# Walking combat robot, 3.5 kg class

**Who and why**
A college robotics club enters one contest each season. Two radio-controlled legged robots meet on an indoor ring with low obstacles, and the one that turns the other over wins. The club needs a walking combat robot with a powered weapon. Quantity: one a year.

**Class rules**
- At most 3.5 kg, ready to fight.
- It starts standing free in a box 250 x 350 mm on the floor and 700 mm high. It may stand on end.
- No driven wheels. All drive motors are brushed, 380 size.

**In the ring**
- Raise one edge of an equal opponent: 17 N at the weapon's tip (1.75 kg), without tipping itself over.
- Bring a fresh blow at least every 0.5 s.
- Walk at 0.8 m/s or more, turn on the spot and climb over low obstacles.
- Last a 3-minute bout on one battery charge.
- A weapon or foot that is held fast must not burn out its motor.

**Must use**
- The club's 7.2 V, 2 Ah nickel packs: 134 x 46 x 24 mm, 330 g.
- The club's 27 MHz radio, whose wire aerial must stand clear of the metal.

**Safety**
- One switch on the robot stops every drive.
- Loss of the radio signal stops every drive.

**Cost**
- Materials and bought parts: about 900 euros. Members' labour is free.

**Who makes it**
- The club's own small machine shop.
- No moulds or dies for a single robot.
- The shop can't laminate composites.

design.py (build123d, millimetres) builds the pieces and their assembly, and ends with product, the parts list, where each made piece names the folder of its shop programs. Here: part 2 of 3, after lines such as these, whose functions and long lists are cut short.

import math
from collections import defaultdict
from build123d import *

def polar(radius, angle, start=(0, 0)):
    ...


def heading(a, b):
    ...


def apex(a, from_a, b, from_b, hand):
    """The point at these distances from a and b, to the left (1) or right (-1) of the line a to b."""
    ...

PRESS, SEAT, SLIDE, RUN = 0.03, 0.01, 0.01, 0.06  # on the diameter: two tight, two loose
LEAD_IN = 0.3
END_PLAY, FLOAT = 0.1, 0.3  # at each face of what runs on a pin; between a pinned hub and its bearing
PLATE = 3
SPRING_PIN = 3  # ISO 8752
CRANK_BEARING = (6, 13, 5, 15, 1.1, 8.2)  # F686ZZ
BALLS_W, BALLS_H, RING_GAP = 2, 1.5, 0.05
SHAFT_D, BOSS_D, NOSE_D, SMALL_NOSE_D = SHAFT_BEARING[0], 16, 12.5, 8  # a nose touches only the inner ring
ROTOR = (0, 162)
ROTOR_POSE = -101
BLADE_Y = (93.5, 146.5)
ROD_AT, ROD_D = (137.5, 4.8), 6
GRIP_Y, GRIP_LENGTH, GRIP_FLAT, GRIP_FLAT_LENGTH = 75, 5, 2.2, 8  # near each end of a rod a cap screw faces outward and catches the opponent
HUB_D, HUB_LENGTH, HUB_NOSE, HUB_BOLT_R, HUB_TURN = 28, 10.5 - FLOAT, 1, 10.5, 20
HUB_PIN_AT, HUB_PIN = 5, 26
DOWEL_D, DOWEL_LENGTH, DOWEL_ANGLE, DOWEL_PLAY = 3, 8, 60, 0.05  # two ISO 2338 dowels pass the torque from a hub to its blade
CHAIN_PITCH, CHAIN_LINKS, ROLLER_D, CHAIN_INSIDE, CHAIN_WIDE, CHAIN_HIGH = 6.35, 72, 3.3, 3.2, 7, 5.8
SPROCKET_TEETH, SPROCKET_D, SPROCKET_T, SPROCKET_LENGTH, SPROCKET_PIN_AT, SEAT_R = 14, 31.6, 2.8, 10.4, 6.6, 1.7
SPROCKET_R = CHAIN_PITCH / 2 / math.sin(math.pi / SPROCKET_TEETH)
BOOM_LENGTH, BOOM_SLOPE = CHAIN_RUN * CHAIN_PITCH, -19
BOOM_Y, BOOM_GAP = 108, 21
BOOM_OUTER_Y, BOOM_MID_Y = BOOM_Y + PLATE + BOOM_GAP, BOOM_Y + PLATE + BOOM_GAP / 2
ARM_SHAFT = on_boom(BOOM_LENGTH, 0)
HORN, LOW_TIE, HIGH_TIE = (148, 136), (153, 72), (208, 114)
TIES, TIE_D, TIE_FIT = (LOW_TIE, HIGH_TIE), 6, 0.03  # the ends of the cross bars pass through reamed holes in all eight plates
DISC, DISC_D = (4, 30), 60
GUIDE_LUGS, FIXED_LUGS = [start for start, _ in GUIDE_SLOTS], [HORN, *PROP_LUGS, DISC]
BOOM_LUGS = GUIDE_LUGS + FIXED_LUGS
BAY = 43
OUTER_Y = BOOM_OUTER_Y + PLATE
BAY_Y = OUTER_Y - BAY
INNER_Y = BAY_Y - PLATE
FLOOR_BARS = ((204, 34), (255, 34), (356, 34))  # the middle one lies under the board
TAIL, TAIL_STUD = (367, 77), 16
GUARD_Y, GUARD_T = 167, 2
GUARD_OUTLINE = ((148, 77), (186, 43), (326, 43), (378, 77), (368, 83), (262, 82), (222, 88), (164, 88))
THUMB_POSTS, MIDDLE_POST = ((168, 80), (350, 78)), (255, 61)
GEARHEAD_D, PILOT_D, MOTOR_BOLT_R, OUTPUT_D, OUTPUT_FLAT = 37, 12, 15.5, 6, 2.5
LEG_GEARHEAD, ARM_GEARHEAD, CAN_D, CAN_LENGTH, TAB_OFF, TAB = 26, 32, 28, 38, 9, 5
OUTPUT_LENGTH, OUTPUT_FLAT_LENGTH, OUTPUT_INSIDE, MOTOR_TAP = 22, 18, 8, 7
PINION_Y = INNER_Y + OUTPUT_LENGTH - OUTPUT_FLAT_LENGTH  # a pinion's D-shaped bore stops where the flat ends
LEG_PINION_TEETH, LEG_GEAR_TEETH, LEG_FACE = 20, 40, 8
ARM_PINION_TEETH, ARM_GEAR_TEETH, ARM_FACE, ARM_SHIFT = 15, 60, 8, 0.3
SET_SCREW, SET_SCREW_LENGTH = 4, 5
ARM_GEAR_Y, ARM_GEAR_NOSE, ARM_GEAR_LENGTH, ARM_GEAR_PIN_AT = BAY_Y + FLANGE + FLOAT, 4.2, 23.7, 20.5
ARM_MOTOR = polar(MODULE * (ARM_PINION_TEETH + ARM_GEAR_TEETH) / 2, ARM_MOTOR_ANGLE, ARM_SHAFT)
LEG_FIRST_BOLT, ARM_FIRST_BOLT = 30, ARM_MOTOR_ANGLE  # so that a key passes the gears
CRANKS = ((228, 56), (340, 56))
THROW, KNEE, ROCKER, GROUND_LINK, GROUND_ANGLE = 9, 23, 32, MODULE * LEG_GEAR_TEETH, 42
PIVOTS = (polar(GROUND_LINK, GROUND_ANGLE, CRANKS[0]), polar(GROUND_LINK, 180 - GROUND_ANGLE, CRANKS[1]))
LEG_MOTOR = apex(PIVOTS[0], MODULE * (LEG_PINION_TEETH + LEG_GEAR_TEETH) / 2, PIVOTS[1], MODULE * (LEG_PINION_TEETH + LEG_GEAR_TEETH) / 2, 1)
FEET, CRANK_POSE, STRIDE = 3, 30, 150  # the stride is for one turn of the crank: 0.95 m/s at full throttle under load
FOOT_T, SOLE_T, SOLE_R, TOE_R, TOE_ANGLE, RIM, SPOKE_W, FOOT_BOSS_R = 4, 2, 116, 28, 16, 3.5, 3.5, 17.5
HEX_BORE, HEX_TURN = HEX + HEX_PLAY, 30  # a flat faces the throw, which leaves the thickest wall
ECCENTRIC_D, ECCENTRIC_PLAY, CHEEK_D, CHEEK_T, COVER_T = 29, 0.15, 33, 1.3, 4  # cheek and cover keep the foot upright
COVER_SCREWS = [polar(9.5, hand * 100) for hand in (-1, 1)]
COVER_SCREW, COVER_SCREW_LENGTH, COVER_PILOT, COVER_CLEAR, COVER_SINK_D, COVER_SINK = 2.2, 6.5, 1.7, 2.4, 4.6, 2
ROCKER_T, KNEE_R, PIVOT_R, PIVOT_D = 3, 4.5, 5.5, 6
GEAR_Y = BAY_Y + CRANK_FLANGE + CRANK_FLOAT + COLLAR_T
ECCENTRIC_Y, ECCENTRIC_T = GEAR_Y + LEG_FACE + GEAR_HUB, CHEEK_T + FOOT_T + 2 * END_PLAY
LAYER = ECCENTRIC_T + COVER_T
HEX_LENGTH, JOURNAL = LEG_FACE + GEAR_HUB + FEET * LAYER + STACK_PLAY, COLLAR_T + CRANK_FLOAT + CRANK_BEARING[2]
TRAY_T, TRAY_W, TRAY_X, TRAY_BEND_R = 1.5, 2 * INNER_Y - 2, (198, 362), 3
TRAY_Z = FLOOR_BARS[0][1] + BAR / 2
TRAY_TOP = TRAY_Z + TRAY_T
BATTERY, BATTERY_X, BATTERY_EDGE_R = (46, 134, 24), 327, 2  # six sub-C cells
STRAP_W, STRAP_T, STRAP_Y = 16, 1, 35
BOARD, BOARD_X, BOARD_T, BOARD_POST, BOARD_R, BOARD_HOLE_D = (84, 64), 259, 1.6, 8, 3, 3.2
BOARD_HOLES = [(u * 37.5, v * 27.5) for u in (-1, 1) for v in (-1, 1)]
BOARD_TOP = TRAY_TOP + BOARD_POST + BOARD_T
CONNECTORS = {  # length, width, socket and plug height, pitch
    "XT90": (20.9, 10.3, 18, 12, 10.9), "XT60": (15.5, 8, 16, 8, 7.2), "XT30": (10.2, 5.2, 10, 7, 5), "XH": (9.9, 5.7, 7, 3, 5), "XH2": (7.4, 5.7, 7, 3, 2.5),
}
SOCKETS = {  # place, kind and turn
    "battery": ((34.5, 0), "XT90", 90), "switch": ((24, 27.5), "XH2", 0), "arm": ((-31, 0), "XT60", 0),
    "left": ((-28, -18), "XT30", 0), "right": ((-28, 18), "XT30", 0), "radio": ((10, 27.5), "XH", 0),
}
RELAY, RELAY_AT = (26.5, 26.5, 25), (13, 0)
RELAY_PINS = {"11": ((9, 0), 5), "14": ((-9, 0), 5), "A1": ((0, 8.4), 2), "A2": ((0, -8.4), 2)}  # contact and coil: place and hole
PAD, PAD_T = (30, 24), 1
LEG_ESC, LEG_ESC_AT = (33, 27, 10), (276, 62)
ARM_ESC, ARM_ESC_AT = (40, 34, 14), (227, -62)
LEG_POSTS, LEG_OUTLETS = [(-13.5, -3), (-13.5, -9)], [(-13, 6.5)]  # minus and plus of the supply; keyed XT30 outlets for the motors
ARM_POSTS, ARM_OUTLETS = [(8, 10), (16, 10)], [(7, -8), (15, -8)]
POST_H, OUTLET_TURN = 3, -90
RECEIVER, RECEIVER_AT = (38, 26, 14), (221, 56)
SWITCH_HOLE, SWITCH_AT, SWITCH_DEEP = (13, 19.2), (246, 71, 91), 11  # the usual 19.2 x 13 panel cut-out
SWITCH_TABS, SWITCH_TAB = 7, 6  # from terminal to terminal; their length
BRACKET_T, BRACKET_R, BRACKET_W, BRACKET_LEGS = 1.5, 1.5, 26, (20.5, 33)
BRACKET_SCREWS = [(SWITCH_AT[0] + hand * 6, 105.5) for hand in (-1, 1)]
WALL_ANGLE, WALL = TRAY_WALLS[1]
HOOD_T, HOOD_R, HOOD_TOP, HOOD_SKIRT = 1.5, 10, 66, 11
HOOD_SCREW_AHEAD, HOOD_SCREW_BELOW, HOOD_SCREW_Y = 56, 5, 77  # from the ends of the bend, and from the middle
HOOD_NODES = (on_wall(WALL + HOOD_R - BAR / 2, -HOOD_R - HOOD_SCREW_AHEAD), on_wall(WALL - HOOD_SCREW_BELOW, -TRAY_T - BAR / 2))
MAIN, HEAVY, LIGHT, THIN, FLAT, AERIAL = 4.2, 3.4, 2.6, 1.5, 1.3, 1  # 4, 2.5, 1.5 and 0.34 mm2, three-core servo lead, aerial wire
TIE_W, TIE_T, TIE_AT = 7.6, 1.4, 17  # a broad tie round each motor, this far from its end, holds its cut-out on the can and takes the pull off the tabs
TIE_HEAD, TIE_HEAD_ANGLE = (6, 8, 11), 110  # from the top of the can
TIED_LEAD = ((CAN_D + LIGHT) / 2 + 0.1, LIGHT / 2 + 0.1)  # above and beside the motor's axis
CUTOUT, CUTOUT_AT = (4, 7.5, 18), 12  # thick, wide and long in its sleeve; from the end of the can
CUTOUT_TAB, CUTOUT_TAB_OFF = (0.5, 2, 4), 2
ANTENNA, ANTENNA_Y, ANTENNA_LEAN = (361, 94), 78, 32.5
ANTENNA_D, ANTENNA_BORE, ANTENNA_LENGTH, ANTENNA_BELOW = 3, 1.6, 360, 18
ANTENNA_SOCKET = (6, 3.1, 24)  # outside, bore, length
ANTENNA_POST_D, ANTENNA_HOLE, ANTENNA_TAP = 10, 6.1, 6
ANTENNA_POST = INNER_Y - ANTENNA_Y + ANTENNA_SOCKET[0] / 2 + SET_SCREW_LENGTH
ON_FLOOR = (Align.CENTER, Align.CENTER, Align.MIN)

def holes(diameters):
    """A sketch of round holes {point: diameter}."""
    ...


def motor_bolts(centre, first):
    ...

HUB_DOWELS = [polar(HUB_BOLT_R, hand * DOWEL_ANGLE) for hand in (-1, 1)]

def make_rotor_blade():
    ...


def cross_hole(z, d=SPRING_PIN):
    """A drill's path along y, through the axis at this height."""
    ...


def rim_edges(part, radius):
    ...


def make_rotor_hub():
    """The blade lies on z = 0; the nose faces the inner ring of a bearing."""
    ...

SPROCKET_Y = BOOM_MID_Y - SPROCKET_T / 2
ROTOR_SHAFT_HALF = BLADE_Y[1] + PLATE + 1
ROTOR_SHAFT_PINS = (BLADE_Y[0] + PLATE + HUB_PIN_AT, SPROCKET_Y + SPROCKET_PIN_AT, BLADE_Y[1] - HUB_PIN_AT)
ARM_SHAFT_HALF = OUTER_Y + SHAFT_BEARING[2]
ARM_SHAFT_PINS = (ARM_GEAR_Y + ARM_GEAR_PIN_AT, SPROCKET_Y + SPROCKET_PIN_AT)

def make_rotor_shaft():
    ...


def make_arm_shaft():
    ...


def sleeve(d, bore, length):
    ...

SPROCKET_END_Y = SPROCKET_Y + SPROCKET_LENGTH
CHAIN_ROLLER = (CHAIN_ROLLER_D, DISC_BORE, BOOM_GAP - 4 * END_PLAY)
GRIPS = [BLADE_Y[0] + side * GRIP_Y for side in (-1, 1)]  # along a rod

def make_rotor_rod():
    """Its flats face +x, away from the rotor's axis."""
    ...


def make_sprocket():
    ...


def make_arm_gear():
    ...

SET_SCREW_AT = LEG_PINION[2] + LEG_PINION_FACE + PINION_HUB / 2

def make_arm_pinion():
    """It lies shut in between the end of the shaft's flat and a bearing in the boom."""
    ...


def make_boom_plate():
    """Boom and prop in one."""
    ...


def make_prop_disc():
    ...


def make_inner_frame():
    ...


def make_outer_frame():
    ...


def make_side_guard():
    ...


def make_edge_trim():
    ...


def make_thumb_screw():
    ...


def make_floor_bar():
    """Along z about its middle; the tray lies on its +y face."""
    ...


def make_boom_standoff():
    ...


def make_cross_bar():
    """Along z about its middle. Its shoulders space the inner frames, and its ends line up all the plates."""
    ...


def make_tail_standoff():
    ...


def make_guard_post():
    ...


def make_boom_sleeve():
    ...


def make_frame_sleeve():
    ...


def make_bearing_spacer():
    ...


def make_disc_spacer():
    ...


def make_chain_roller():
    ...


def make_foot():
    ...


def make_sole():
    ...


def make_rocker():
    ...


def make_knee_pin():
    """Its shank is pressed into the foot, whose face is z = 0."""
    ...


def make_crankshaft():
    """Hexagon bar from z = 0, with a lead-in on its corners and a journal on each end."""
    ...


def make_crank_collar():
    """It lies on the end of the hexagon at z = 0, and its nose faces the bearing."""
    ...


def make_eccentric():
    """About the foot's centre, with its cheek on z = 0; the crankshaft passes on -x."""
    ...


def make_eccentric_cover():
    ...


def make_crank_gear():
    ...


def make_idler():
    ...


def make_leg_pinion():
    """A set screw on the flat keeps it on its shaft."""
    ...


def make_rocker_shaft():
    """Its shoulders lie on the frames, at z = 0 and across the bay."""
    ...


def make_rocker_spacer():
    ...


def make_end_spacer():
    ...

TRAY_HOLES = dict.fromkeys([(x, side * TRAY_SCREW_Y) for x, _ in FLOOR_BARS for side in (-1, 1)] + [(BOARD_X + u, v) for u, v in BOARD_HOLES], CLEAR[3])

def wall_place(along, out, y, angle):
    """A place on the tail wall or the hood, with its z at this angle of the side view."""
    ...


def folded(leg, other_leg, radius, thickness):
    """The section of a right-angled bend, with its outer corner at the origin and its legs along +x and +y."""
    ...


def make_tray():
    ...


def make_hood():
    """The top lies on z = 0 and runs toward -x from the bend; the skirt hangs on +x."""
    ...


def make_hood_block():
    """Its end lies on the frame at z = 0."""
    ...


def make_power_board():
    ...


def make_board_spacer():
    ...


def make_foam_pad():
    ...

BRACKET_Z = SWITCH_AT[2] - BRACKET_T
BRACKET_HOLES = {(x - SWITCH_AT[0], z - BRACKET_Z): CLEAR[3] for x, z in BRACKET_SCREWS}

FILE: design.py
def make_switch_bracket():
    """Its upright leg lies on z = 0 and rises along +y; the shelf points along +z."""
    with BuildPart() as bracket:
        extrude(Plane.YZ * folded(*BRACKET_LEGS, BRACKET_R, BRACKET_T), BRACKET_W / 2, both=True)
        extrude(holes(BRACKET_HOLES), BRACKET_T, mode=Mode.SUBTRACT)
        with Locations((0, BRACKET_T / 2, INNER_Y - SWITCH_AT[1])):
            Box(SWITCH_HOLE[0], BRACKET_T, SWITCH_HOLE[1], mode=Mode.SUBTRACT)
    return bracket.part


def make_antenna_post():
    with BuildPart() as post:
        Cylinder(ANTENNA_POST_D / 2, ANTENNA_POST, align=ON_FLOOR)
        chamfer(post.edges().filter_by(GeomType.CIRCLE), LEAD_IN)
        Cylinder(3 / 2, ANTENNA_TAP, align=ON_FLOOR, mode=Mode.SUBTRACT)
        add(cross_hole(INNER_Y - ANTENNA_Y, ANTENNA_HOLE), mode=Mode.SUBTRACT)
        with Locations((0, 0, INNER_Y - ANTENNA_Y)):
            Cylinder(SET_SCREW / 2, ANTENNA_POST, align=ON_FLOOR, mode=Mode.SUBTRACT)
    return post.part


def make_antenna_socket():
    return sleeve(*ANTENNA_SOCKET)


def make_antenna_tube():
    with BuildPart() as tube:
        Cylinder(ANTENNA_D / 2, ANTENNA_LENGTH, align=ON_FLOOR)
        Hole(ANTENNA_BORE / 2)
    return tube.part


# ---------------------------------------------------------------- bought pieces
def make_outer_ring(bore, outside, width, flange, flange_t, inner):
    """The flange stands on z = 0, and the seat lies below it."""
    with BuildPart() as ring:
        Cylinder(flange / 2, flange_t, align=ON_FLOOR)
        with Locations((0, 0, flange_t - width)):
            Cylinder(outside / 2, width, align=ON_FLOOR)
        Hole(inner / 2 + RING_GAP)
        with Locations((0, 0, flange_t - width / 2)):
            Cylinder(inner / 2 + BALLS_H + RING_GAP, BALLS_W + 2 * RING_GAP, mode=Mode.SUBTRACT)
    return ring.part


def make_inner_ring(bore, outside, width, flange, flange_t, inner):
    with BuildPart() as ring:
        with Locations((0, 0, flange_t - width)):
            Cylinder(inner / 2, width, align=ON_FLOOR)
        with Locations((0, 0, flange_t - width / 2)):
            Cylinder(inner / 2 + BALLS_H, BALLS_W)
        Hole(bore / 2)
        chamfer(rim_edges(ring, bore / 2), 0.2)
    return ring.part


def make_gearhead(length):
    """The mounting face is z = 0."""
    with BuildPart() as head:
        with Locations((0, 0, -length)):
            Cylinder(GEARHEAD_D / 2, length, align=ON_FLOOR)
        chamfer(head.edges().filter_by(GeomType.CIRCLE), 0.5)
        Cylinder((PILOT_D - RUN) / 2, PLATE, align=ON_FLOOR)
        with Locations(*[(*p, -MOTOR_TAP / 2) for p in motor_bolts((0, 0), 0)]):
            Cylinder(3 / 2, MOTOR_TAP, mode=Mode.SUBTRACT)
        with Locations((0, 0, -OUTPUT_INSIDE)):
            Cylinder((OUTPUT_D + RUN) / 2, OUTPUT_INSIDE + PLATE, align=ON_FLOOR, mode=Mode.SUBTRACT)
    return head.part


def make_output_shaft():
    with BuildPart() as output:
        with Locations((0, 0, -OUTPUT_INSIDE)):
            Cylinder((OUTPUT_D - SLIDE) / 2, OUTPUT_INSIDE + OUTPUT_LENGTH, align=ON_FLOOR)
        chamfer(output.edges().sort_by(Axis.Z)[-1], LEAD_IN)
        with Locations((OUTPUT_FLAT, 0, OUTPUT_LENGTH)):
            Box(OUTPUT_D, OUTPUT_D, OUTPUT_FLAT_LENGTH, align=(Align.MIN, Align.CENTER, Align.MAX), mode=Mode.SUBTRACT)
    return output.part


def make_motor():
    """The can hangs from z = 0, with its two tabs at the far end; the one on +y is plus."""
    with BuildPart() as motor:
        with Locations((0, 0, -CAN_LENGTH)):
            Cylinder(CAN_D / 2, CAN_LENGTH, align=ON_FLOOR)
        fillet(motor.edges().sort_by(Axis.Z)[0], 1.5)
        with Locations((0, 0, -CAN_LENGTH - 3)):
            Cylinder(5, 3, align=ON_FLOOR)
        with Locations(*[(0, side * TAB_OFF, -CAN_LENGTH - TAB) for side in (-1, 1)]):
            Box(0.6, 4, TAB, align=ON_FLOOR)
        with Locations(*[(side * CAN_D / 2, 0, 9 - CAN_LENGTH) for side in (-1, 1)]):
            Box(3, 9, 4, mode=Mode.SUBTRACT)
    return motor.part


SPROCKET_POSE = ROTOR_POSE + HUB_TURN


def chain_rollers():
    """Roller centres along the boom, from one that lies in the rotor's sprocket."""
    step, wrap = 360 / SPROCKET_TEETH, SPROCKET_TEETH / 2
    first, centres = (SPROCKET_POSE - BOOM_SLOPE - 90) / step % 1, []
    for link in range(CHAIN_LINKS):
        back, u = divmod(first + link, CHAIN_LINKS / 2)
        x, y = polar(SPROCKET_R, 90 + u * step) if u < wrap else ((u - wrap) * CHAIN_PITCH, -SPROCKET_R)
        centres.append((BOOM_LENGTH - x, -y) if back else (x, y))
    return centres


def make_chain():
    centres = chain_rollers()
    with BuildSketch() as links:
        SlotCenterPoint((BOOM_LENGTH / 2, 0), (0, 0), 2 * SPROCKET_R + CHAIN_HIGH - 1.8)
        SlotCenterPoint((BOOM_LENGTH / 2, 0), (0, 0), 2 * SPROCKET_R - CHAIN_HIGH + 1.8, mode=Mode.SUBTRACT)
        with Locations(*centres):
            Circle(CHAIN_HIGH / 2)
    with BuildPart() as chain:
        for side in (-1, 1):
            extrude(Plane.XY.offset(side * CHAIN_INSIDE / 2) * links.sketch, (CHAIN_WIDE - CHAIN_INSIDE) / 2, dir=(0, 0, side))
        with Locations(*centres):
            Cylinder(ROLLER_D / 2, CHAIN_INSIDE)
    return chain.part


def make_spring_pin(length):
    with BuildPart() as pin:
        Cylinder(SPRING_PIN / 2, length)
        chamfer(pin.edges().filter_by(GeomType.CIRCLE), LEAD_IN)
        Hole(SPRING_PIN / 2 - 0.6)
    return pin.part


BUTTON_HEADS = {3: (5.7, 1.65, 2), 4: (7.6, 2.2, 2.5)}  # ISO 7380: across, high, hexagon socket
BUTTON_FLANGES = {3: (6.9, 0.7), 4: (9.4, 0.8)}  # ISO 7380-2: across, thick


def make_button_screw(d, length):
    across, high, key = BUTTON_HEADS[d]
    with BuildPart() as screw:
        with BuildSketch(Plane.XZ):
            with BuildLine():
                Polyline((0.2 * across, high), (0, high), (0, -length), (0.38 * d, -length), (d / 2, 0.12 * d - length), (d / 2, 0), (across / 2, 0), (across / 2, 0.15 * high))
                RadiusArc((across / 2, 0.15 * high), (0.2 * across, high), -0.55 * across)
            make_face()
        revolve(axis=Axis.Z)
        with BuildSketch(Plane.XY.offset(high)):
            RegularPolygon(key / 2, 6, major_radius=False)
        extrude(amount=-0.6 * high, mode=Mode.SUBTRACT)
    return screw.part


def make_flanged_screw(d, length):
    across, thick = BUTTON_FLANGES[d]
    with BuildPart() as screw:
        add(make_button_screw(d, length))
        Cylinder(across / 2, thick, align=ON_FLOOR)
    return screw.part


CAP_HEAD = (5.5, 3, 2.5)  # ISO 4762 M3: across, high, hexagon socket


def make_grip_screw():
    across, high, key = CAP_HEAD
    with BuildPart() as screw:
        Cylinder(across / 2, high, align=ON_FLOOR)
        with Locations((0, 0, -GRIP_LENGTH)):
            Cylinder(3 / 2, GRIP_LENGTH, align=ON_FLOOR)
        chamfer([screw.edges().sort_by(Axis.Z)[end] for end in (0, -1)], LEAD_IN)
        with BuildSketch(Plane.XY.offset(high)):
            RegularPolygon(key / 2, 6, major_radius=False)
        extrude(amount=-0.55 * high, mode=Mode.SUBTRACT)
    return screw.part


def make_tapping_screw():
    with BuildPart() as screw:
        Cylinder(2.1, 1.8, align=ON_FLOOR)
        fillet(screw.edges().sort_by(Axis.Z)[-1], 0.8)
        with Locations((0, 0, 1.8)):
            for turn in (0, 90):
                Box(2.2, 0.5, 2, rotation=(0, 0, turn), mode=Mode.SUBTRACT)
        with Locations((0, 0, -COVER_SCREW_LENGTH)):
            Cone(0.2, COVER_SCREW / 2, 1.8, align=ON_FLOOR)
        with Locations((0, 0, 1.8 - COVER_SCREW_LENGTH)):
            Cylinder(COVER_SCREW / 2, COVER_SCREW_LENGTH - 1.8, align=ON_FLOOR)
    return screw.part


def make_dowel():
    with BuildPart() as dowel:
        Cylinder(DOWEL_D / 2, DOWEL_LENGTH, align=ON_FLOOR)
        chamfer(dowel.edges().filter_by(GeomType.CIRCLE), LEAD_IN)
    return dowel.part


def make_stud(d, length):
    with BuildPart() as stud:
        with Locations((0, 0, -length)):
            Cylinder(d / 2, length, align=ON_FLOOR)
        chamfer(stud.edges().filter_by(GeomType.CIRCLE), 0.12 * d)
    return stud.part


def make_set_screw():
    with BuildPart() as screw:
        add(make_stud(SET_SCREW, SET_SCREW_LENGTH))
        with BuildSketch():
            RegularPolygon(1, 6, major_radius=False)
        extrude(amount=-1.5, mode=Mode.SUBTRACT)
    return screw.part


def make_battery():
    with BuildPart() as pack:
        Box(*BATTERY, align=ON_FLOOR)
        fillet(pack.edges().filter_by(Axis.Y), BATTERY[2] / 2 - 2)
        fillet(pack.edges().group_by(Axis.Y)[0] + pack.edges().group_by(Axis.Y)[-1], BATTERY_EDGE_R)
    return pack.part


def make_strap():
    """Round the battery and, through two slots, under the tray."""
    with BuildPart() as strap:
        for grow, mode in ((STRAP_T, Mode.ADD), (0, Mode.SUBTRACT)):
            with BuildSketch(Plane.XZ) as loop:
                with Locations((0, -TRAY_T - grow)):
                    Rectangle(BATTERY[0] + 2 * grow, BATTERY[2] + TRAY_T + 2 * grow, align=(Align.CENTER, Align.MIN))
                fillet(loop.vertices().group_by(Axis.Y)[-1], BATTERY[2] / 2 - 2 + grow)
            extrude(amount=STRAP_W / 2, both=True, mode=mode)
    return strap.part


def make_cable_tie():
    """Round a motor's can, its two leads, which lie on +x, and its cut-out on -x."""
    with BuildSketch() as bundle:
        Circle(CAN_D / 2)
        with Locations(*[(TIED_LEAD[0], hand * TIED_LEAD[1]) for hand in (-1, 1)]):
            Circle(LIGHT / 2 + 0.1)
        top, side = polar(LIGHT / 2 + 0.1, 40, TIED_LEAD), polar(CAN_D / 2, 40)
        Polygon(side, top, (TIED_LEAD[0] + LIGHT / 2 + 0.1, TIED_LEAD[1]), (TIED_LEAD[0] + LIGHT / 2 + 0.1, -TIED_LEAD[1]), (top[0], -top[1]), (side[0], -side[1]), align=None)
        corner = (-CAN_D / 2 - CUTOUT[0], CUTOUT[1] / 2)
        flank = polar(CAN_D / 2, heading((0, 0), corner) - math.degrees(math.acos(CAN_D / 2 / math.hypot(*corner))))
        Polygon(flank, corner, (corner[0], -corner[1]), (flank[0], -flank[1]), align=None)
    with BuildPart() as tie:
        extrude(offset(bundle.sketch, TIE_T, mode=Mode.PRIVATE), TIE_W / 2, both=True)
        with PolarLocations((CAN_D + TIE_HEAD[0] + TIE_T) / 2, 1, TIE_HEAD_ANGLE):
            Box(*TIE_HEAD)
        extrude(bundle.sketch, TIE_W, both=True, mode=Mode.SUBTRACT)
    return tie.part


def make_motor_cutout():
    """It lies on the can with its face at x = 0; its two terminals point along -z."""
    with BuildPart() as case:
        with Locations((-CUTOUT[0] / 2, 0, 0)):
            Box(*CUTOUT, align=ON_FLOOR)
        fillet(case.edges().filter_by(Axis.Z), 0.5)
        with Locations(*[(-CUTOUT[0] / 2, hand * CUTOUT_TAB_OFF, -CUTOUT_TAB[2]) for hand in (-1, 1)]):
            Box(*CUTOUT_TAB, align=ON_FLOOR)
    return case.part


def make_controller(size, posts, outlets):
    """A case with the roots of its supply leads and its motor outlets at one end of its top, and cooling fins at the other."""
    fins_x = -math.copysign(size[0] / 5, posts[0][0])
    with BuildPart() as case:
        Box(*size, align=ON_FLOOR)
        fillet(case.edges().filter_by(Axis.Z), 2)
        with Locations(*[(*p, size[2]) for p in posts]):
            Cylinder(1.8, POST_H, align=ON_FLOOR)
        with Locations(*[Pos(*p, size[2]) * Rot(Z=OUTLET_TURN) for p in outlets]):
            add(make_socket(*CONNECTORS["XT30"]))
        with Locations((fins_x, 0, size[2])), GridLocations(0, 3.5, 1, 7):
            Box(size[0] / 2, 1.2, 5, align=ON_FLOOR)
    return case.part


def make_receiver():
    with BuildPart() as case:
        Box(*RECEIVER, align=ON_FLOOR)
        fillet(case.edges().filter_by(Axis.Z) + case.edges().group_by(Axis.Z)[-1], 1.5)
        with Locations((RECEIVER[0] / 2, 0, RECEIVER[2] / 2)), GridLocations(0, 4, 1, 4):
            Box(10, 2.6, 8)  # servo plugs, three pins at 2.54
    return case.part


def connector_outline(length, width, inset=0.0):
    """The keyed section of an XT connector."""
    with BuildSketch() as section:
        Rectangle(length - 2 * inset, width - 2 * inset)
        chamfer(section.vertices().group_by(Axis.X)[0], width / 4)
    return section.sketch


def make_socket(length, width, high, plug, pitch):
    with BuildPart() as socket:
        extrude(connector_outline(length, width), high)
        extrude(Plane.XY.offset(high) * connector_outline(length, width, 0.8), -high / 2, mode=Mode.SUBTRACT)
    return socket.part


def make_plug(length, width, high, plug, pitch):
    with BuildPart() as body:
        extrude(Plane.XY.offset(high) * connector_outline(length, width), plug)
        extrude(Plane.XY.offset(high) * connector_outline(length, width, 0.8 - PRESS / 2), -high / 2)
    return body.part


def make_relay():
    with BuildPart() as relay:
        Box(*RELAY, align=ON_FLOOR)
        fillet(relay.edges().filter_by(Axis.Z) + relay.edges().group_by(Axis.Z)[-1], 1)
        for at, hole in RELAY_PINS.values():
            with Locations((*at, -BOARD_T - 1.5)):
                Box(hole / 4, 0.9 * hole, BOARD_T + 1.5, align=ON_FLOOR)
    return relay.part


def make_switch():
    """The panel's face is z = 0; two barbs spring out behind it."""
    wide, long = SWITCH_HOLE[0] - 0.2, SWITCH_HOLE[1] - 0.2
    with BuildPart() as switch:
        Box(wide + 2, long + 2, 2, align=ON_FLOOR)
        with BuildSketch(Plane.YZ):
            Polygon((-8, 2), (8, 2), (8, 5), (0, 3.2), (-8, 3), align=None)
        extrude(amount=wide / 2 - 1.5, both=True)
        with BuildSketch(Plane.YZ):
            barb = [(long / 2, 0), (long / 2, -BRACKET_T), (long / 2 + 0.6, -BRACKET_T), (long / 2, -BRACKET_T - 5), (long / 2, -SWITCH_DEEP)]
            Polygon(*[(-y, z) for y, z in barb], *reversed(barb), align=None)
        extrude(amount=wide / 2, both=True)
        with Locations(*[(0, side * (long / 2 - 1.3), 0) for side in (-1, 1)]):
            Box(wide, 1.2, SWITCH_DEEP - 1, align=(Align.CENTER, Align.CENTER, Align.MAX), mode=Mode.SUBTRACT)
        with Locations((0, 0, -SWITCH_DEEP - SWITCH_TAB)), GridLocations(0, SWITCH_TABS, 1, 2):
            Box(4.8, 0.8, SWITCH_TAB, align=ON_FLOOR)
    return switch.part


# ---------------------------------------------------------------- assembly
places, bodies, joins, joints, couples, loops, order = defaultdict(list), defaultdict(list), [], [], [], [], []
SIDES, ENDS = {"left": -1, "right": 1}, ("front", "rear")
UP, DOWN, AXIS = (0, 0, 1), (0, 0, -1), (0, -1, 0)  # joints count anticlockwise, seen from the left


def put(piece, place, body="frame"):
    """Adds a copy to a body, and gives its name."""
    places[piece].append(place)
    bodies[body].append(f"{piece}-{len(places[piece])}")
    return bodies[body][-1]


def across(at, y, way, turn=0):
    """A piece at a place of the side view, with its z along +y or -y and its x at the angle turn."""
    x, z = polar(1, turn)
    return Location(Plane((at[0], y, at[1]), x_dir=(x, 0, z), z_dir=(0, way, 0)))


def outward(side, at, y, turn=0):
    return across(at, side * y, side, turn)


def inward(side, at, y, turn=0):
    return across(at, side * y, -side, turn)


def flat(side, y, thickness=PLATE, at=(0, 0), turn=0):
    """A plate that lies the same way round on both sides, from y outward."""
    return across(at, side * y + thickness * (side > 0), -1, turn)


def step(copies, way=None, travel=20, into=order, **more):
    into.append({"put": [copies] if isinstance(copies, str) else list(copies), **({"from": way, "travel": travel} if way else {}), **more})


def group(name, first):
    """Starts a group that is built aside, and gives its list of steps."""
    order.append({"group": name, "steps": [{"put": [first]}]})
    return order[-1]["steps"]


def hinge(name, on, at, y, **more):
    joints.append({"name": name, "type": "hinge", "on": on, "moves": name, "at": [at[0], y, at[1]], "axis": AXIS, **more})


def bearing(kind, place, seat, body, way, into):
    """Presses a bearing into its plate; the shaft slides into its inner ring."""
    rings = [put(f"{kind} bearing", place), put(f"{kind} bearing ring", place, body)]
    joins.append([rings[0], seat, "press"])
    step(rings, way, 10, into)


def pin(length, at, y, turn, body, wheel, bar, into=order):
    """Drives a spring pin through a boss and its shaft."""
    x, z = polar(1, turn + 90)
    name = put(f"Spring pin 3x{length}", Location(Plane((at[0], y, at[1]), z_dir=(x, 0, z))), body)
    joins.extend([[name, wheel, "press"], [name, bar, "press"]])
    step(name, (x, 0, z) if z > 0 else (-x, 0, -z), length + 2, into)


def meshed(turn, teeth, at, other_teeth, other_at):
    """The angle at which the other gear's teeth fall into this one's gaps."""
    line = heading(at, other_at)
    return math.remainder(line + 180 + 180 / other_teeth - (turn - line) * teeth / other_teeth, 360 / other_teeth)


def gearmotor(kind, side, at, length, first_bolt, turn, body, into):
    """Gearhead, can and output shaft of one unit, screwed to the inside of its frame, with its cut-out tied on."""
    unit = [
        put(f"{kind} gearhead", outward(side, at, INNER_Y, first_bolt)),
        put(f"{kind} motor", outward(side, at, INNER_Y - length, 90)),
        put(f"{kind} output", outward(side, at, INNER_Y, turn), body),
    ]
    step(unit, (0, -side, 0), OUTPUT_LENGTH + 2, into)
    step([put(M3x8, outward(side, bolt, BAY_Y)) for bolt in motor_bolts(at, first_bolt)], (0, side, 0), 12, into)
    end = INNER_Y - length - CAN_LENGTH
    cutout = put("Motor cut-out", outward(side, at, end + CUTOUT_AT, 90) * Pos(-CAN_D / 2, 0, 0))
    tie = put("Cable tie", across(at, side * (end + TIE_AT), -1, 90))
    joins.extend([[tie, unit[1], "tie"], [tie, cutout, "tie"]])
    step(cutout, DOWN, 10, into)
    step(tie, into=into, in_place="tied")
    hinge(body, "frame", at, side * INNER_Y)
    return unit


# The angles at which the wheels stand
ROOT_SPROCKET_POSE = BOOM_SLOPE + heading((BOOM_LENGTH, 0), max(chain_rollers()))
ARM_PINION_POSE = meshed(ROOT_SPROCKET_POSE, ARM_GEAR_TEETH, ARM_SHAFT, ARM_PINION_TEETH, ARM_MOTOR)
FRONT_IDLER_POSE = meshed(CRANK_POSE, LEG_GEAR_TEETH, CRANKS[0], LEG_GEAR_TEETH, PIVOTS[0])
LEG_PINION_POSE = meshed(FRONT_IDLER_POSE, LEG_GEAR_TEETH, PIVOTS[0], LEG_PINION_TEETH, LEG_MOTOR)
REAR_IDLER_POSE = meshed(LEG_PINION_POSE, LEG_PINION_TEETH, LEG_MOTOR, LEG_GEAR_TEETH, PIVOTS[1])
REAR_CRANK_POSE = CRANK_POSE + math.remainder(meshed(REAR_IDLER_POSE, LEG_GEAR_TEETH, PIVOTS[1], LEG_GEAR_TEETH, CRANKS[1]) - CRANK_POSE, 360 / LEG_GEAR_TEETH)
ROD_ANGLES = [heading((0, 0), ROD_AT) + ROTOR_POSE + 120 * k for k in range(3)]
ROD_TIPS = [polar(math.hypot(*ROD_AT), angle, ROTOR) for angle in ROD_ANGLES]
M3x5, M3x6, M3x8, M3x10, M4x8 = (f"Screw {size}" for size in ("M3x5", "M3x6", "M3x8", "M3x10", "M4x8"))
FLANGED = {"Flanged screw M3x6": (3, 6), "Flanged screw M4x10": (4, 10)}
PIVOT_SCREW, TIE_SCREW = FLANGED
CONTROLLERS = {
    "arm": ("Arm controller", ARM_ESC_AT, ARM_ESC, ARM_POSTS, ARM_OUTLETS),
    **{name: ("Leg controller", (LEG_ESC_AT[0], side * LEG_ESC_AT[1]), LEG_ESC, LEG_POSTS, LEG_OUTLETS) for name, side in SIDES.items()},
}


def on_board(name):
    (u, v), _, turn = SOCKETS[name]
    return Pos(BOARD_X + u, v, BOARD_TOP) * Rot(Z=turn)


def outlets_of(name):
    _, at, size, _, outlets = CONTROLLERS[name]
    return [Pos(at[0] + u, at[1] + v, TRAY_TOP + PAD_T + size[2]) * Rot(Z=OUTLET_TURN) for u, v in outlets]


def plug_in(kind, place, socket):
    plug = put(f"{kind} plug", place)
    joins.append([plug, socket, "press"])
    ahead = [[-28, 0, 0]] if kind.startswith("XH") else []  # these lie under a leg motor
    step(plug, path=[[0, 0, 15], *ahead, [0, 0, 80]])


def build_floor():
    """The tray on its bars, with the power board, the controllers and the receiver."""
    step([put("Floor bar", across(at, 0, -1)) for at in FLOOR_BARS])
    tray = put("Tray", Pos(0, 0, TRAY_Z))
    step(tray, UP)
    step([put(M3x8, Pos(x, y, TRAY_TOP)) for x, y in list(TRAY_HOLES)[:2 * len(FLOOR_BARS)]], UP, 10)
    posts = [(BOARD_X + u, v) for u, v in BOARD_HOLES]
    step([put("Board spacer", Pos(*p, TRAY_TOP)) for p in posts], UP)
    step([put(M3x5, Pos(*p, TRAY_Z) * Rot(X=180)) for p in posts], DOWN, 10)
    board = put("Power board", Pos(BOARD_X, 0, BOARD_TOP - BOARD_T))
    steps = group("board", board)
    sockets = {name: put(f"{kind} socket", on_board(name)) for name, (_, kind, _) in SOCKETS.items()}
    soldered = [*sockets.values(), put("Power relay", Pos(BOARD_X + RELAY_AT[0], RELAY_AT[1], BOARD_TOP))]
    joins.extend([name, board, "solder"] for name in soldered)
    step(soldered, UP, into=steps)
    step("@board", UP, 40)
    step([put(M3x5, Pos(*p, BOARD_TOP)) for p in posts], UP, 10)
    controllers = {name: taped(piece, at, tray) for name, (piece, at, *_) in CONTROLLERS.items()}
    taped("Receiver", RECEIVER_AT, tray)
    return tray, sockets, controllers


def taped(piece, at, tray):
    pad, case = put("Foam pad", Pos(*at, TRAY_TOP)), put(piece, Pos(*at, TRAY_TOP + PAD_T))
    joins.extend([[pad, tray, "glue"], [case, pad, "glue"]])
    step(pad, UP)
    step(case, UP, 30)
    return case


def build_inner_frame(name, side):
    """An inner frame plate is fitted out on the bench: bearings, gearmotors, rocker shafts, idlers and posts."""
    out, back = (0, side, 0), (0, -side, 0)
    frame = put("Inner frame", flat(side, INNER_Y))
    steps = group(f"{name} inner frame", frame)
    for kind, at, body in bearings_of(name):
        bearing(kind, outward(side, at, BAY_Y), frame, body, out, steps)
    parts = {
        "leg motor": gearmotor("Leg", side, LEG_MOTOR, LEG_GEARHEAD, LEG_FIRST_BOLT, LEG_PINION_POSE, f"{name} leg pinion", steps),
        "arm motor": gearmotor("Arm", side, ARM_MOTOR, ARM_GEARHEAD, ARM_FIRST_BOLT, ARM_PINION_POSE, f"{name} arm pinion", steps),
    }
    place, (x, z) = outward(side, LEG_MOTOR, PINION_Y, LEG_PINION_POSE), polar(1, LEG_PINION_POSE)
    parts["leg pinion"] = put("Leg pinion", place, f"{name} leg pinion")
    step(parts["leg pinion"], out, 20, steps)
    step(put("Set screw", place * Pos(OUTPUT_FLAT + SET_SCREW_LENGTH, 0, SET_SCREW_AT) * Rot(Y=90), f"{name} leg pinion"), (x, 0, z), 6, steps)
    for end, pivot, pose in zip(ENDS, PIVOTS, (FRONT_IDLER_POSE, REAR_IDLER_POSE)):
        body = f"{name} {end} idler"
        parts[end] = put("Idler", inward(side, pivot, GEAR_Y + LEG_FACE, pose), body)
        hinge(body, "frame", pivot, side * GEAR_Y)
        step(parts[end], out, 20, steps)
        step(put("Rocker shaft", outward(side, pivot, BAY_Y)), out, 20, steps)
        step(put(PIVOT_SCREW, inward(side, pivot, INNER_Y)), back, 10, steps)
    step(put("Tail standoff", outward(side, TAIL, BAY_Y)), out, 10, steps)
    step(put(M3x8, inward(side, TAIL, INNER_Y)), back, 12, steps)
    step([put("Hood block", inward(side, at, INNER_Y, WALL_ANGLE - turn)) for at, turn in zip(HOOD_NODES, (90, 0))], back, 10, steps)
    step([put(M3x8, outward(side, at, BAY_Y)) for at in HOOD_NODES], out, 12, steps)
    if side < 0:
        step(put("Antenna post", inward(side, ANTENNA, INNER_Y, -ANTENNA_LEAN)), back, 10, steps)
        step(put(M3x8, outward(side, ANTENNA, BAY_Y)), out, 12, steps)
    else:
        bracket, switch = put("Switch bracket", inward(side, (SWITCH_AT[0], BRACKET_Z), INNER_Y)), put("Main switch", Pos(*SWITCH_AT))
        joins.append([switch, bracket, "snap"])
        step(bracket, back, 10, steps)
        step([put(M3x5, inward(side, at, INNER_Y - BRACKET_T)) for at in BRACKET_SCREWS], back, 10, steps)
        step(switch, UP, 30, steps)
    step(f"@{name} inner frame", out, 100)
    step([put(M4x8, outward(side, at, BAY_Y)) for at in FLOOR_BARS], out, 12)
    return parts


def crank_names(name):
    return f"{name} legs", f"{name} rear crank"


def bearings_of(name):
    return [("Shaft", ARM_SHAFT, "arm shaft"), *[("Crank", at, body) for at, body in zip(CRANKS, crank_names(name))]]


def build_foot(unit, side, end, k, crank, turn):
    """A foot with its sole, its rocker and its eccentric is built on the bench, and slides onto the two shafts."""
    out, back, foot_body, rocker_body = (0, side, 0), (0, -side, 0), f"{unit} foot {k + 1}", f"{unit} rocker {k + 1}"
    y, pivot, hip = ECCENTRIC_Y + k * LAYER, PIVOTS[end], polar(THROW, turn, CRANKS[end])
    foot_y, rocker_y, knee = y + CHEEK_T + END_PLAY, y + ECCENTRIC_T, apex(hip, KNEE, pivot, ROCKER, (1, -1)[end])
    foot, sole = (put(piece, outward(side, hip, foot_y, heading(hip, knee)), foot_body) for piece in ("Foot", "Sole"))
    steps = group(foot_body, foot)
    step(sole, out, 10, steps)
    step(put("Rocker", outward(side, pivot, rocker_y, heading(pivot, knee)), rocker_body), out, 10, steps)
    knee_pin = put("Knee pin", outward(side, knee, foot_y + FOOT_T), foot_body)
    step(knee_pin, out, 10, steps)
    joins.extend([[sole, foot, "glue"], [knee_pin, foot, "press"]])
    place = outward(side, hip, y, turn)
    step(put("Eccentric", place, crank), back, 10, steps)
    step(put("Eccentric cover", place * Pos(0, 0, ECCENTRIC_T), crank), out, 10, steps)
    step([put("Cover screw", place * Pos(*at, LAYER - COVER_SINK), crank) for at in COVER_SCREWS], out, 10, steps)
    step(f"@{foot_body}", out, BAY)
    hinge(foot_body, crank, hip, side * (foot_y + FOOT_T / 2))
    hinge(rocker_body, "frame", pivot, side * (rocker_y + ROCKER_T / 2))
    loops.append({"between": [foot_body, rocker_body], "at": [knee[0], side * (rocker_y + ROCKER_T / 2), knee[1]], "axis": AXIS})
    step(put("Rocker spacer" if k < FEET - 1 else "End spacer", outward(side, pivot, rocker_y + ROCKER_T + END_PLAY)), out, BAY)

def build_leg_unit(name, side, end):
    """One crankshaft with its three feet, stacked from the inner frame outward; nothing in the stack is pressed. Gives its gear."""
    out, unit, crank = (0, side, 0), f"{name} {ENDS[end]}", crank_names(name)[end]
    axle, pose = CRANKS[end], (CRANK_POSE, REAR_CRANK_POSE)[end]
    hinge(crank, "frame", axle, side * BAY_Y)
    steps = group(f"{unit} crankshaft", put("Crankshaft", outward(side, axle, GEAR_Y, pose + HEX_TURN), crank))
    step(put("Crank collar", inward(side, axle, GEAR_Y), crank), (0, -side, 0), 10, steps)
    gear = put("Crank gear", outward(side, axle, GEAR_Y, pose), crank)
    step(gear, out, 50, steps)
    step(f"@{unit} crankshaft", out, 60)
    for k in range(FEET):
        build_foot(unit, side, end, k, crank, pose + k * 360 / FEET)
    step(put("Crank collar", outward(side, axle, GEAR_Y + HEX_LENGTH), crank), out, 10)
    return gear


def build_legs(name, side, parts):
    front_gear, rear_gear = (build_leg_unit(name, side, end) for end in (0, 1))
    front, rear = crank_names(name)
    train = [(front, front_gear, LEG_GEAR_TEETH), (f"{name} front idler", parts["front"], LEG_GEAR_TEETH), (f"{name} leg pinion", parts["leg pinion"], LEG_PINION_TEETH),
             (f"{name} rear idler", parts["rear"], LEG_GEAR_TEETH), (rear, rear_gear, LEG_GEAR_TEETH)]
    couples.extend({"follows": b[0], "drive": a[0], "ratio": -a[2] / b[2], "between": [b[1], a[1]]} for a, b in zip(train, train[1:]))


def build_inner_boom(name, side, arm_shaft):
    """The arm gear and its pinion, and the boom's inner plate with its bearings and standoffs."""
    out = (0, side, 0)
    gear = put("Arm gear", outward(side, ARM_SHAFT, ARM_GEAR_Y, ROOT_SPROCKET_POSE), "arm shaft")
    step(gear, out, 50)
    pin(BOSS_D, ARM_SHAFT, side * ARM_SHAFT_PINS[0], ROOT_SPROCKET_POSE, "arm shaft", gear, arm_shaft)
    wheel = put("Arm pinion", outward(side, ARM_MOTOR, PINION_Y, ARM_PINION_POSE), f"{name} arm pinion")
    step(wheel, out)
    couples.append({"follows": f"{name} arm pinion", "drive": "arm shaft", "ratio": -ARM_GEAR_TEETH / ARM_PINION_TEETH, "between": [wheel, gear]})
    step([put("Frame sleeve", outward(side, at, BAY_Y)) for at in TIES], out, 55)
    boom = put("Boom plate", flat(side, BOOM_Y))
    steps = group(f"{name} inner boom", boom)
    bearing("Shaft", inward(side, ROTOR, BOOM_Y), boom, "rotor", (0, -side, 0), steps)
    bearing("Crank", inward(side, ARM_MOTOR, BOOM_Y), boom, f"{name} arm pinion", (0, -side, 0), steps)
    step([put("Boom standoff", outward(side, at, BOOM_Y + PLATE)) for at in BOOM_LUGS], out, 10, steps)
    step([put(M3x8, inward(side, at, BOOM_Y)) for at in BOOM_LUGS], (0, -side, 0), 12, steps)
    step(f"@{name} inner boom", out, 45)


def build_blade(name, side, outer):
    """A blade on its hub, as a group; gives the hub."""
    way, y = (-side, BLADE_Y[1]) if outer else (side, BLADE_Y[0] + PLATE)
    place = across(ROTOR, side * y, way, SPROCKET_POSE)
    hub, dowels = put("Rotor hub", place, "rotor"), [put("Dowel", place * Pos(*at, -PLATE), "rotor") for at in HUB_DOWELS]
    joins.extend([dowel, hub, "press"] for dowel in dowels)
    steps = group(name, hub)
    step(dowels, (0, -way, 0), 10, steps)
    step(put("Rotor blade", flat(side, BLADE_Y[outer], at=ROTOR, turn=ROTOR_POSE), "rotor"), (0, -way, 0), 10, steps)
    bolts = [polar(HUB_BOLT_R, SPROCKET_POSE + 120 * k, ROTOR) for k in range(3)]
    step([put(M3x8, across(at, side * y - way * PLATE, -way), "rotor") for at in bolts], (0, -way, 0), 12, steps)
    return hub


def build_rotor_cage():
    """The inner blades and the rods go between the booms, and the shaft through them all."""
    hubs = [build_blade(f"{name} inner blade", side, False) for name, side in SIDES.items()]
    steps = group("rotor cage", "@left inner blade")
    rods = [across(at, -BLADE_Y[0], 1, angle) for at, angle in zip(ROD_TIPS, ROD_ANGLES)]
    step([put("Rotor rod", place, "rotor") for place in rods], (0, 1, 0), 10, steps)
    step("@right inner blade", (0, 1, 0), 10, steps)
    for side in SIDES.values():
        step([put(M3x10, outward(side, at, BLADE_Y[0] + PLATE), "rotor") for at in ROD_TIPS], (0, side, 0), 12, steps)
    for place in rods:
        step([put("Grip screw", place * Pos(GRIP_FLAT, 0, z) * Rot(Y=90), "rotor") for z in GRIPS], tuple(place.x_axis.direction), 10, steps)
    step("@rotor cage", (-1, 0, 0), 200)
    bar = put("Rotor shaft", across(ROTOR, 0, -1, SPROCKET_POSE), "rotor")
    step(bar, (0, -1, 0), 2 * ROTOR_SHAFT_HALF)
    for hub, side in zip(hubs, SIDES.values()):
        pin(HUB_PIN, ROTOR, side * ROTOR_SHAFT_PINS[0], SPROCKET_POSE, "rotor", hub, bar)
    return bar


def build_outside(name, side, arm_shaft, rotor_shaft):
    """Chain, rollers, prop disc, the boom's outer plate, the outer frame, the outer blade and the guard."""
    out, back = (0, side, 0), (0, -side, 0)
    wheels = []
    for at, turn, body, bar in ((ARM_SHAFT, ROOT_SPROCKET_POSE, "arm shaft", arm_shaft), (ROTOR, SPROCKET_POSE, "rotor", rotor_shaft)):
        wheels.append(put("Sprocket", outward(side, at, SPROCKET_Y, turn), body))
        step(wheels[-1], out, 35)
        pin(BOSS_D, at, side * (SPROCKET_Y + SPROCKET_PIN_AT), turn, body, wheels[-1], bar)
    step(put("Bearing spacer", outward(side, ARM_SHAFT, SPROCKET_END_Y), "arm shaft"), out, 15)
    chain = put("Chain", across(ROTOR, side * BOOM_MID_Y, -1, BOOM_SLOPE))
    step(chain, in_place="opened")
    couples.append({"follows": "arm shaft", "drive": "rotor", "between": wheels, "belt": chain})
    for run, at in zip(("upper", "lower"), GUIDE_LUGS):
        step(put("Chain roller", outward(side, at, BOOM_MID_Y - CHAIN_ROLLER[2] / 2), f"{name} {run} roller"), out, 25)
        hinge(f"{name} {run} roller", "frame", at, side * BOOM_MID_Y)
    step(put("Disc spacer", outward(side, DISC, BOOM_Y + PLATE)), out, 25)
    step(put("Prop disc", outward(side, DISC, BOOM_MID_Y - PLATE / 2), f"{name} disc"), out)
    step(put("Disc spacer", inward(side, DISC, BOOM_OUTER_Y)), out)
    hinge(f"{name} disc", "frame", DISC, side * BOOM_MID_Y)
    step([put("Boom sleeve", outward(side, at, BOOM_Y + PLATE)) for at in TIES], out, 40)
    boom = put("Boom plate", flat(side, BOOM_OUTER_Y))
    bearing("Shaft", outward(side, ROTOR, OUTER_Y), boom, "rotor", out, group(f"{name} outer boom", boom))
    step(f"@{name} outer boom", out, 25)
    step([put(M3x8, outward(side, at, OUTER_Y)) for at in BOOM_LUGS if at != HORN], out, 12)

    frame, skin, posts = put("Outer frame", flat(side, OUTER_Y)), OUTER_Y + PLATE, (*THUMB_POSTS, MIDDLE_POST)
    steps = group(f"{name} outer frame", frame)
    for kind, at, body in bearings_of(name):
        bearing(kind, inward(side, at, OUTER_Y), frame, body, back, steps)
    step([put("Guard post", outward(side, at, skin)) for at in posts], out, 10, steps)
    step([put(M3x8, inward(side, at, OUTER_Y)) for at in posts], back, 12, steps)
    step(f"@{name} outer frame", out)
    step([put(TIE_SCREW, outward(side, at, skin)) for at in TIES], out, 12)
    step([put(M3x10, outward(side, HORN, skin)), *[put(PIVOT_SCREW, outward(side, at, skin)) for at in PIVOTS]], out, 12)
    step(put("Tail stud", outward(side, TAIL, OUTER_Y + (PLATE + TAIL_STUD) / 2)), out)
    step(put("Guard post", outward(side, TAIL, skin)), out, 10)

    hub = build_blade(f"{name} outer blade", side, True)
    step(f"@{name} outer blade", out)
    pin(HUB_PIN, ROTOR, side * ROTOR_SHAFT_PINS[2], SPROCKET_POSE, "rotor", hub, rotor_shaft)

    guard = put("Side guard", flat(side, GUARD_Y, GUARD_T))
    trim = put("Edge trim", Location(Plane((GUARD_OUTLINE[1][0], side * (GUARD_Y + GUARD_T / 2), GUARD_OUTLINE[1][1]), x_dir=(0, 1, 0), z_dir=(1, 0, 0))))
    joins.append([trim, guard, "glue"])
    step(guard, out)
    step([put(M3x6, outward(side, at, GUARD_Y + GUARD_T)) for at in (MIDDLE_POST, TAIL)], out, 10)
    step([put("Thumb screw", outward(side, at, GUARD_Y + GUARD_T)) for at in THUMB_POSTS], out, 12)
    step(trim, DOWN, 10)


def build_top(tray, sockets, controllers):
    """The battery, the plugs, the antenna and the hood."""
    battery = put("Battery", Pos(BATTERY_X, 0, TRAY_TOP))
    step(battery, UP, 60)
    for side in SIDES.values():
        strap = put("Battery strap", Pos(BATTERY_X, side * STRAP_Y, TRAY_TOP))
        joins.extend([[strap, battery, "tie"], [strap, tray, "tie"]])
        step(strap, in_place="threaded")
    for name, (_, kind, _) in SOCKETS.items():
        plug_in(kind, on_board(name), sockets[name])
    for name, controller in controllers.items():
        for place in outlets_of(name):
            plug_in("XT30", place, controller)
    (ux, uz), (x, z) = polar(1, WALL_ANGLE), polar(1, 90 - ANTENNA_LEAN)
    socket, tube = (put(piece, Location(Plane(on_antenna(0), z_dir=(x, 0, z)))) for piece in ("Antenna socket", "Antenna tube"))
    joins.append([tube, socket, "glue"])
    step(tube, (x, 0, z), 30, group("antenna", socket))
    step("@antenna", (x, 0, z), 30)
    step(put("Set screw", inward(-1, ANTENNA, INNER_Y - ANTENNA_POST)), (0, 1, 0), 8)
    step(put("Hood", wall_place(WALL + HOOD_R, -HOOD_R, 0, WALL_ANGLE)), (x, 0, z), 360)
    step([put(M3x8, wall_place(WALL + HOOD_R + HOOD_T, -HOOD_R - HOOD_SCREW_AHEAD, side * HOOD_SCREW_Y, WALL_ANGLE)) for side in SIDES.values()], (ux, 0, uz), 12)
    step([put(M3x8, wall_place(WALL - HOOD_SCREW_BELOW, HOOD_T, side * HOOD_SCREW_Y, WALL_ANGLE - 90)) for side in SIDES.values()], (uz, 0, -ux), 12)


def on_antenna(along):
    x, z = polar(along - ANTENNA_BELOW, 90 - ANTENNA_LEAN, ANTENNA)
    return x, -ANTENNA_Y, z


def build():
    floor = build_floor()
    parts = {"left": build_inner_frame("left", -1)}
    step([put("Cross bar", across(at, 0, 1)) for at in TIES], (0, 1, 0), 60)
    parts["right"] = build_inner_frame("right", 1)
    arm_shaft = put("Arm shaft", across(ARM_SHAFT, 0, -1, ROOT_SPROCKET_POSE), "arm shaft")
    step(arm_shaft, (0, -1, 0), 2 * ARM_SHAFT_HALF)
    hinge("arm shaft", "frame", ARM_SHAFT, 0)
    hinge("rotor", "frame", ROTOR, 0)
    for name, side in SIDES.items():
        build_inner_boom(name, side, arm_shaft)
        build_legs(name, side, parts[name])
    rotor_shaft = build_rotor_cage()
    for name, side in SIDES.items():
        build_outside(name, side, arm_shaft, rotor_shaft)
    build_top(*floor)
    return parts


# ---------------------------------------------------------------- wiring
RED, BLACK_LEAD, SIGNAL = "#d8321e silicone", "black silicone", "#8a7a20 plastic"
POLES = (BLACK_LEAD, RED)
AHEAD, BACK, LEFT, RIGHT = (-1, 0, 0), (1, 0, 0), (0, -1, 0), (0, 1, 0)


def lead(d, finish, *points):
    return {"d": d, "finish": finish, "through": [["frame", list(point), list(way)] for point, way in points]}


def arch(d, finish, a, b, top):
    """A lead that rises from one terminal and comes down on another."""
    shoulder = top - math.dist(a[:2], b[:2]) / 2
    rise, fall = ([((*p[:2], shoulder), way)] if shoulder > p[2] + 5 else [] for p, way in ((a, UP), (b, DOWN)))
    return lead(d, finish, (a, UP), *rise, (((a[0] + b[0]) / 2, (a[1] + b[1]) / 2, top), (b[0] - a[0], b[1] - a[1], 0)), *fall, (b, DOWN))


def plug_pins(kind, place):
    """Minus and plus on top of a plug."""
    _, _, high, plug, pitch = CONNECTORS[kind]
    return [tuple((place * Pos(hand * pitch / 2, 0, high + plug)).position) for hand in (-1, 1)]


def board_pins(name):
    return plug_pins(SOCKETS[name][1], on_board(name))


def posts_of(name):
    """Minus and plus of a controller's supply."""
    _, at, size, posts, _ = CONTROLLERS[name]
    return [(at[0] + u, at[1] + v, TRAY_TOP + PAD_T + size[2] + POST_H) for u, v in posts]


def round_end(side, y, a, b):
    """A lead that turns back in a half circle behind a motor, from one place of the side view to another."""
    top = ((a[0] + b[0]) / 2, side * (y - math.dist(a, b) / 2), (a[1] + b[1]) / 2)
    return [((a[0], side * y, a[1]), (0, -side, 0)), (top, (b[0] - a[0], 0, b[1] - a[1])), ((b[0], side * y, b[1]), (0, side, 0))]


def motor_leads(at, side, gearhead, black, red):
    """Both leads come by their own points, and pass under the tie. Black ends on the rear tab and red on the cut-out; a link joins that to the front tab."""
    end, inboard, outboard = INNER_Y - gearhead - CAN_LENGTH, (0, -side, 0), (0, side, 0)
    tied, tabs, terminals = ([(at[0] + hand * off, at[1] + rise) for hand in (-1, 1)] for off, rise in
                             (TIED_LEAD[::-1], (TAB_OFF, 0), (CUTOUT_TAB_OFF, -(CAN_D + CUTOUT[0]) / 2)))
    under_tie = [((x, side * (end + TIE_AT + TIE_W / 2), z), inboard) for x, z in tied]
    on_cutout = [(x, side * (end + CUTOUT_AT - CUTOUT_TAB[2]), z) for x, z in terminals]
    return [
        lead(LIGHT, BLACK_LEAD, *black, under_tie[1], *round_end(side, end - TAB, tied[1], tabs[1])),
        lead(LIGHT, RED, *red, under_tie[0], *round_end(side, end + 3, tied[0], terminals[1]), (on_cutout[1], outboard)),
        lead(LIGHT, RED, (on_cutout[0], inboard), *round_end(side, end - TAB, terminals[0], tabs[0])),
    ]


def power_leads():
    leads = []
    for pin_at, colour, hand in zip(board_pins("battery"), POLES, (-1, 1)):
        x, z, end = BATTERY_X + 4 * hand, TRAY_TOP + 16, -BATTERY[1] / 2
        leads.append(lead(MAIN, colour, ((x, end, z), LEFT), ((x, end - 14, z + 14), UP), ((x, end, z + 28), RIGHT), ((x, pin_at[1] - 18, z + 34), RIGHT),
                          ((pin_at[0] + 14, pin_at[1], pin_at[2] + 14), AHEAD), (pin_at, DOWN)))
    for pin_at, hand in zip(board_pins("switch"), (-1, 1)):
        tab = (SWITCH_AT[0], SWITCH_AT[1] - hand * SWITCH_TABS / 2, SWITCH_AT[2] - SWITCH_DEEP - SWITCH_TAB)
        leads.append(lead(THIN, BLACK_LEAD, (pin_at, UP), ((272, 36 + hand, 70 + hand), (-1, 0.3, 0)), ((tab[0] + 2 + hand, 56, 62 + hand), (-0.2, 1, -0.1)), (tab, UP)))
    for name, d, tops in (("arm", HEAVY, (92, 94)), ("left", LIGHT, (80, 85)), ("right", LIGHT, (80, 85))):
        leads += [arch(d, colour, pin_at, post, top) for pin_at, post, top, colour in zip(board_pins(name), posts_of(name), tops, POLES)]
    # Red goes to the front tab of every motor. That is plus on the left and minus on the right, so the two sides turn the same way.
    for (name, side), outlet in zip(SIDES.items(), outlets_of("arm")):
        ways = []
        for hand, pin_at in zip((1, -1), plug_pins("XT30", outlet)):
            over = [((223, -66 + 3 * hand, 112 - hand), (-1, 0.5, 0))] if side < 0 else [((240 - 2 * hand, -28, 131 - 4 * hand), (-0.1, 1, 0)), ((232 - 2 * hand, 40, 114), (0, 1, -0.4)), ((220, 56 - 2 * hand, 109), (-1, -0.1, -0.2))]
            ways.append([(pin_at, UP), ((*pin_at[:2], 98), UP), *over])
        for hand, pin_at in zip((1, -1), plug_pins("XT30", *outlets_of(name))):
            over = ((276, side * (60 + 2 * hand), 119 + hand), (1, -side * 0.6, 0))
            ways.append([(pin_at, UP), ((pin_at[0] - 2 * hand, pin_at[1], 80), UP), ((pin_at[0] - 2 * hand, side * (62 + 2 * hand), 104), UP), over])
        leads += motor_leads(ARM_MOTOR, side, ARM_GEARHEAD, *ways[:2]) + motor_leads(LEG_MOTOR, side, LEG_GEARHEAD, *ways[2:])
    return leads


def radio_leads():
    """The servo leads lie on the tray and pass under the board; the aerial runs along the right frame and behind the battery."""
    x, y, z = RECEIVER_AT[0] + RECEIVER[0] / 2 + 5, RECEIVER_AT[1], TRAY_TOP + PAD_T + RECEIVER[2] / 2
    low, inlet_x = TRAY_TOP + 3, LEG_ESC_AT[0] - 8
    supply = tuple((a + b) / 2 for a, b in zip(*board_pins("radio")))
    ends = [
        [((244, 30, low), LEFT), ((236, -32, low), LEFT), ((236, ARM_ESC_AT[1] + ARM_ESC[1] / 2, low + 3), LEFT)],
        [((252, 30, low), LEFT), ((252, -74, low + 1), LEFT), ((260, -83, low + 2), BACK), ((inlet_x, -LEG_ESC_AT[1] - LEG_ESC[1] / 2, low + 3), RIGHT)],
        [((261, 38, low + 2), BACK), ((inlet_x, LEG_ESC_AT[1] - LEG_ESC[1] / 2, low + 3), RIGHT)],
        [((262, 36, 64), (0.6, -1, 0.3)), (supply, DOWN)],
    ]
    leads = [lead(FLAT, SIGNAL, ((x, y - 6 + 4 * k, z), BACK), ((x + 5 + 2 * k, y - 11 + 2 * k, z + 2 * (k == 3)), LEFT), *end) for k, end in enumerate(ends)]
    lean, (top_x, tube_y, top_z) = polar(1, 90 - ANTENNA_LEAN), on_antenna(ANTENNA_LENGTH)
    along = (lean[0], 0, lean[1])
    return leads + [lead(
        AERIAL, "#4a3a22 plastic", ((RECEIVER_AT[0], y + RECEIVER[1] / 2, z), RIGHT), ((235, 83, low), BACK), ((340, 83, low), BACK), ((356, 62, low + 2), LEFT),
        ((356, -62, low + 4), LEFT), ((345, tube_y, 60), UP), *[(on_antenna(k * ANTENNA_LENGTH / 4), along) for k in range(5)],
        ((top_x + 9, tube_y, top_z + 5), (1, 0, -0.2)), ((top_x + 27, tube_y, top_z - 38), DOWN), ((top_x + 11, tube_y, top_z - 82), (-0.2, 0, -1)))]


if __name__ == "__main__":
    parts = build()

    def copies(piece, shape):
        return [place * shape for place in places[piece]]

    assembly = Compound(children=[
        *copies("Rotor blade", make_rotor_blade()),  # Rotor blade
        *copies("Rotor hub", make_rotor_hub()),  # Rotor hub
        *copies("Rotor rod", make_rotor_rod()),  # Rotor rod
        *copies("Rotor shaft", make_rotor_shaft()),  # Rotor shaft
        *copies("Sprocket", make_sprocket()),  # Sprocket
        *copies("Arm shaft", make_arm_shaft()),  # Arm shaft
        *copies("Bearing spacer", make_bearing_spacer()),  # Bearing spacer
        *copies("Arm gear", make_arm_gear()),  # Arm gear
        *copies("Arm pinion", make_arm_pinion()),  # Arm pinion
        *copies("Boom plate", make_boom_plate()),  # Boom plate
        *copies("Boom standoff", make_boom_standoff()),  # Boom standoff
        *copies("Boom sleeve", make_boom_sleeve()),  # Boom sleeve
        *copies("Frame sleeve", make_frame_sleeve()),  # Frame sleeve
        *copies("Prop disc", make_prop_disc()),  # Prop disc
        *copies("Disc spacer", make_disc_spacer()),  # Disc spacer
        *copies("Chain roller", make_chain_roller()),  # Chain roller
        *copies("Inner frame", make_inner_frame()),  # Inner frame
        *copies("Outer frame", make_outer_frame()),  # Outer frame
        *copies("Cross bar", make_cross_bar()),  # Cross bar
        *copies("Floor bar", make_floor_bar()),  # Floor bar
        *copies("Tail standoff", make_tail_standoff()),  # Tail standoff
        *copies("Guard post", make_guard_post()),  # Guard post
        *copies("Side guard", make_side_guard()),  # Side guard
        *copies("Edge trim", make_edge_trim()),  # Edge trim
        *copies("Thumb screw", make_thumb_screw()),  # Thumb screw
        *copies("Foot", make_foot()),  # Foot
        *copies("Sole", make_sole()),  # Sole
        *copies("Rocker", make_rocker()),  # Rocker
        *copies("Knee pin", make_knee_pin()),  # Knee pin
        *copies("Crankshaft", make_crankshaft()),  # Crankshaft
        *copies("Crank collar", make_crank_collar()),  # Crank collar
        *copies("Eccentric", make_eccentric()),  # Eccentric
        *copies("Eccentric cover", make_eccentric_cover()),  # Eccentric cover
        *copies("Crank gear", make_crank_gear()),  # Crank gear
        *copies("Idler", make_idler()),  # Idler
        *copies("Leg pinion", make_leg_pinion()),  # Leg pinion
        *copies("Rocker shaft", make_rocker_shaft()),  # Rocker shaft
        *copies("Rocker spacer", make_rocker_spacer()),  # Rocker spacer
        *copies("End spacer", make_end_spacer()),  # End spacer
        *copies("Tray", make_tray()),  # Tray
        *copies("Hood", make_hood()),  # Hood
        *copies("Hood block", make_hood_block()),  # Hood block
        *copies("Power board", make_power_board()),  # Power board
        *copies("Board spacer", make_board_spacer()),  # Board spacer
        *copies("Foam pad", make_foam_pad()),  # Foam pad
        *copies("Switch bracket", make_switch_bracket()),  # Switch bracket
        *copies("Antenna post", make_antenna_post()),  # Antenna post
        *copies("Antenna socket", make_antenna_socket()),  # Antenna socket
        *copies("Antenna tube", make_antenna_tube()),  # Antenna tube
        *copies("Crank bearing", make_outer_ring(*CRANK_BEARING)),  # Crank bearing
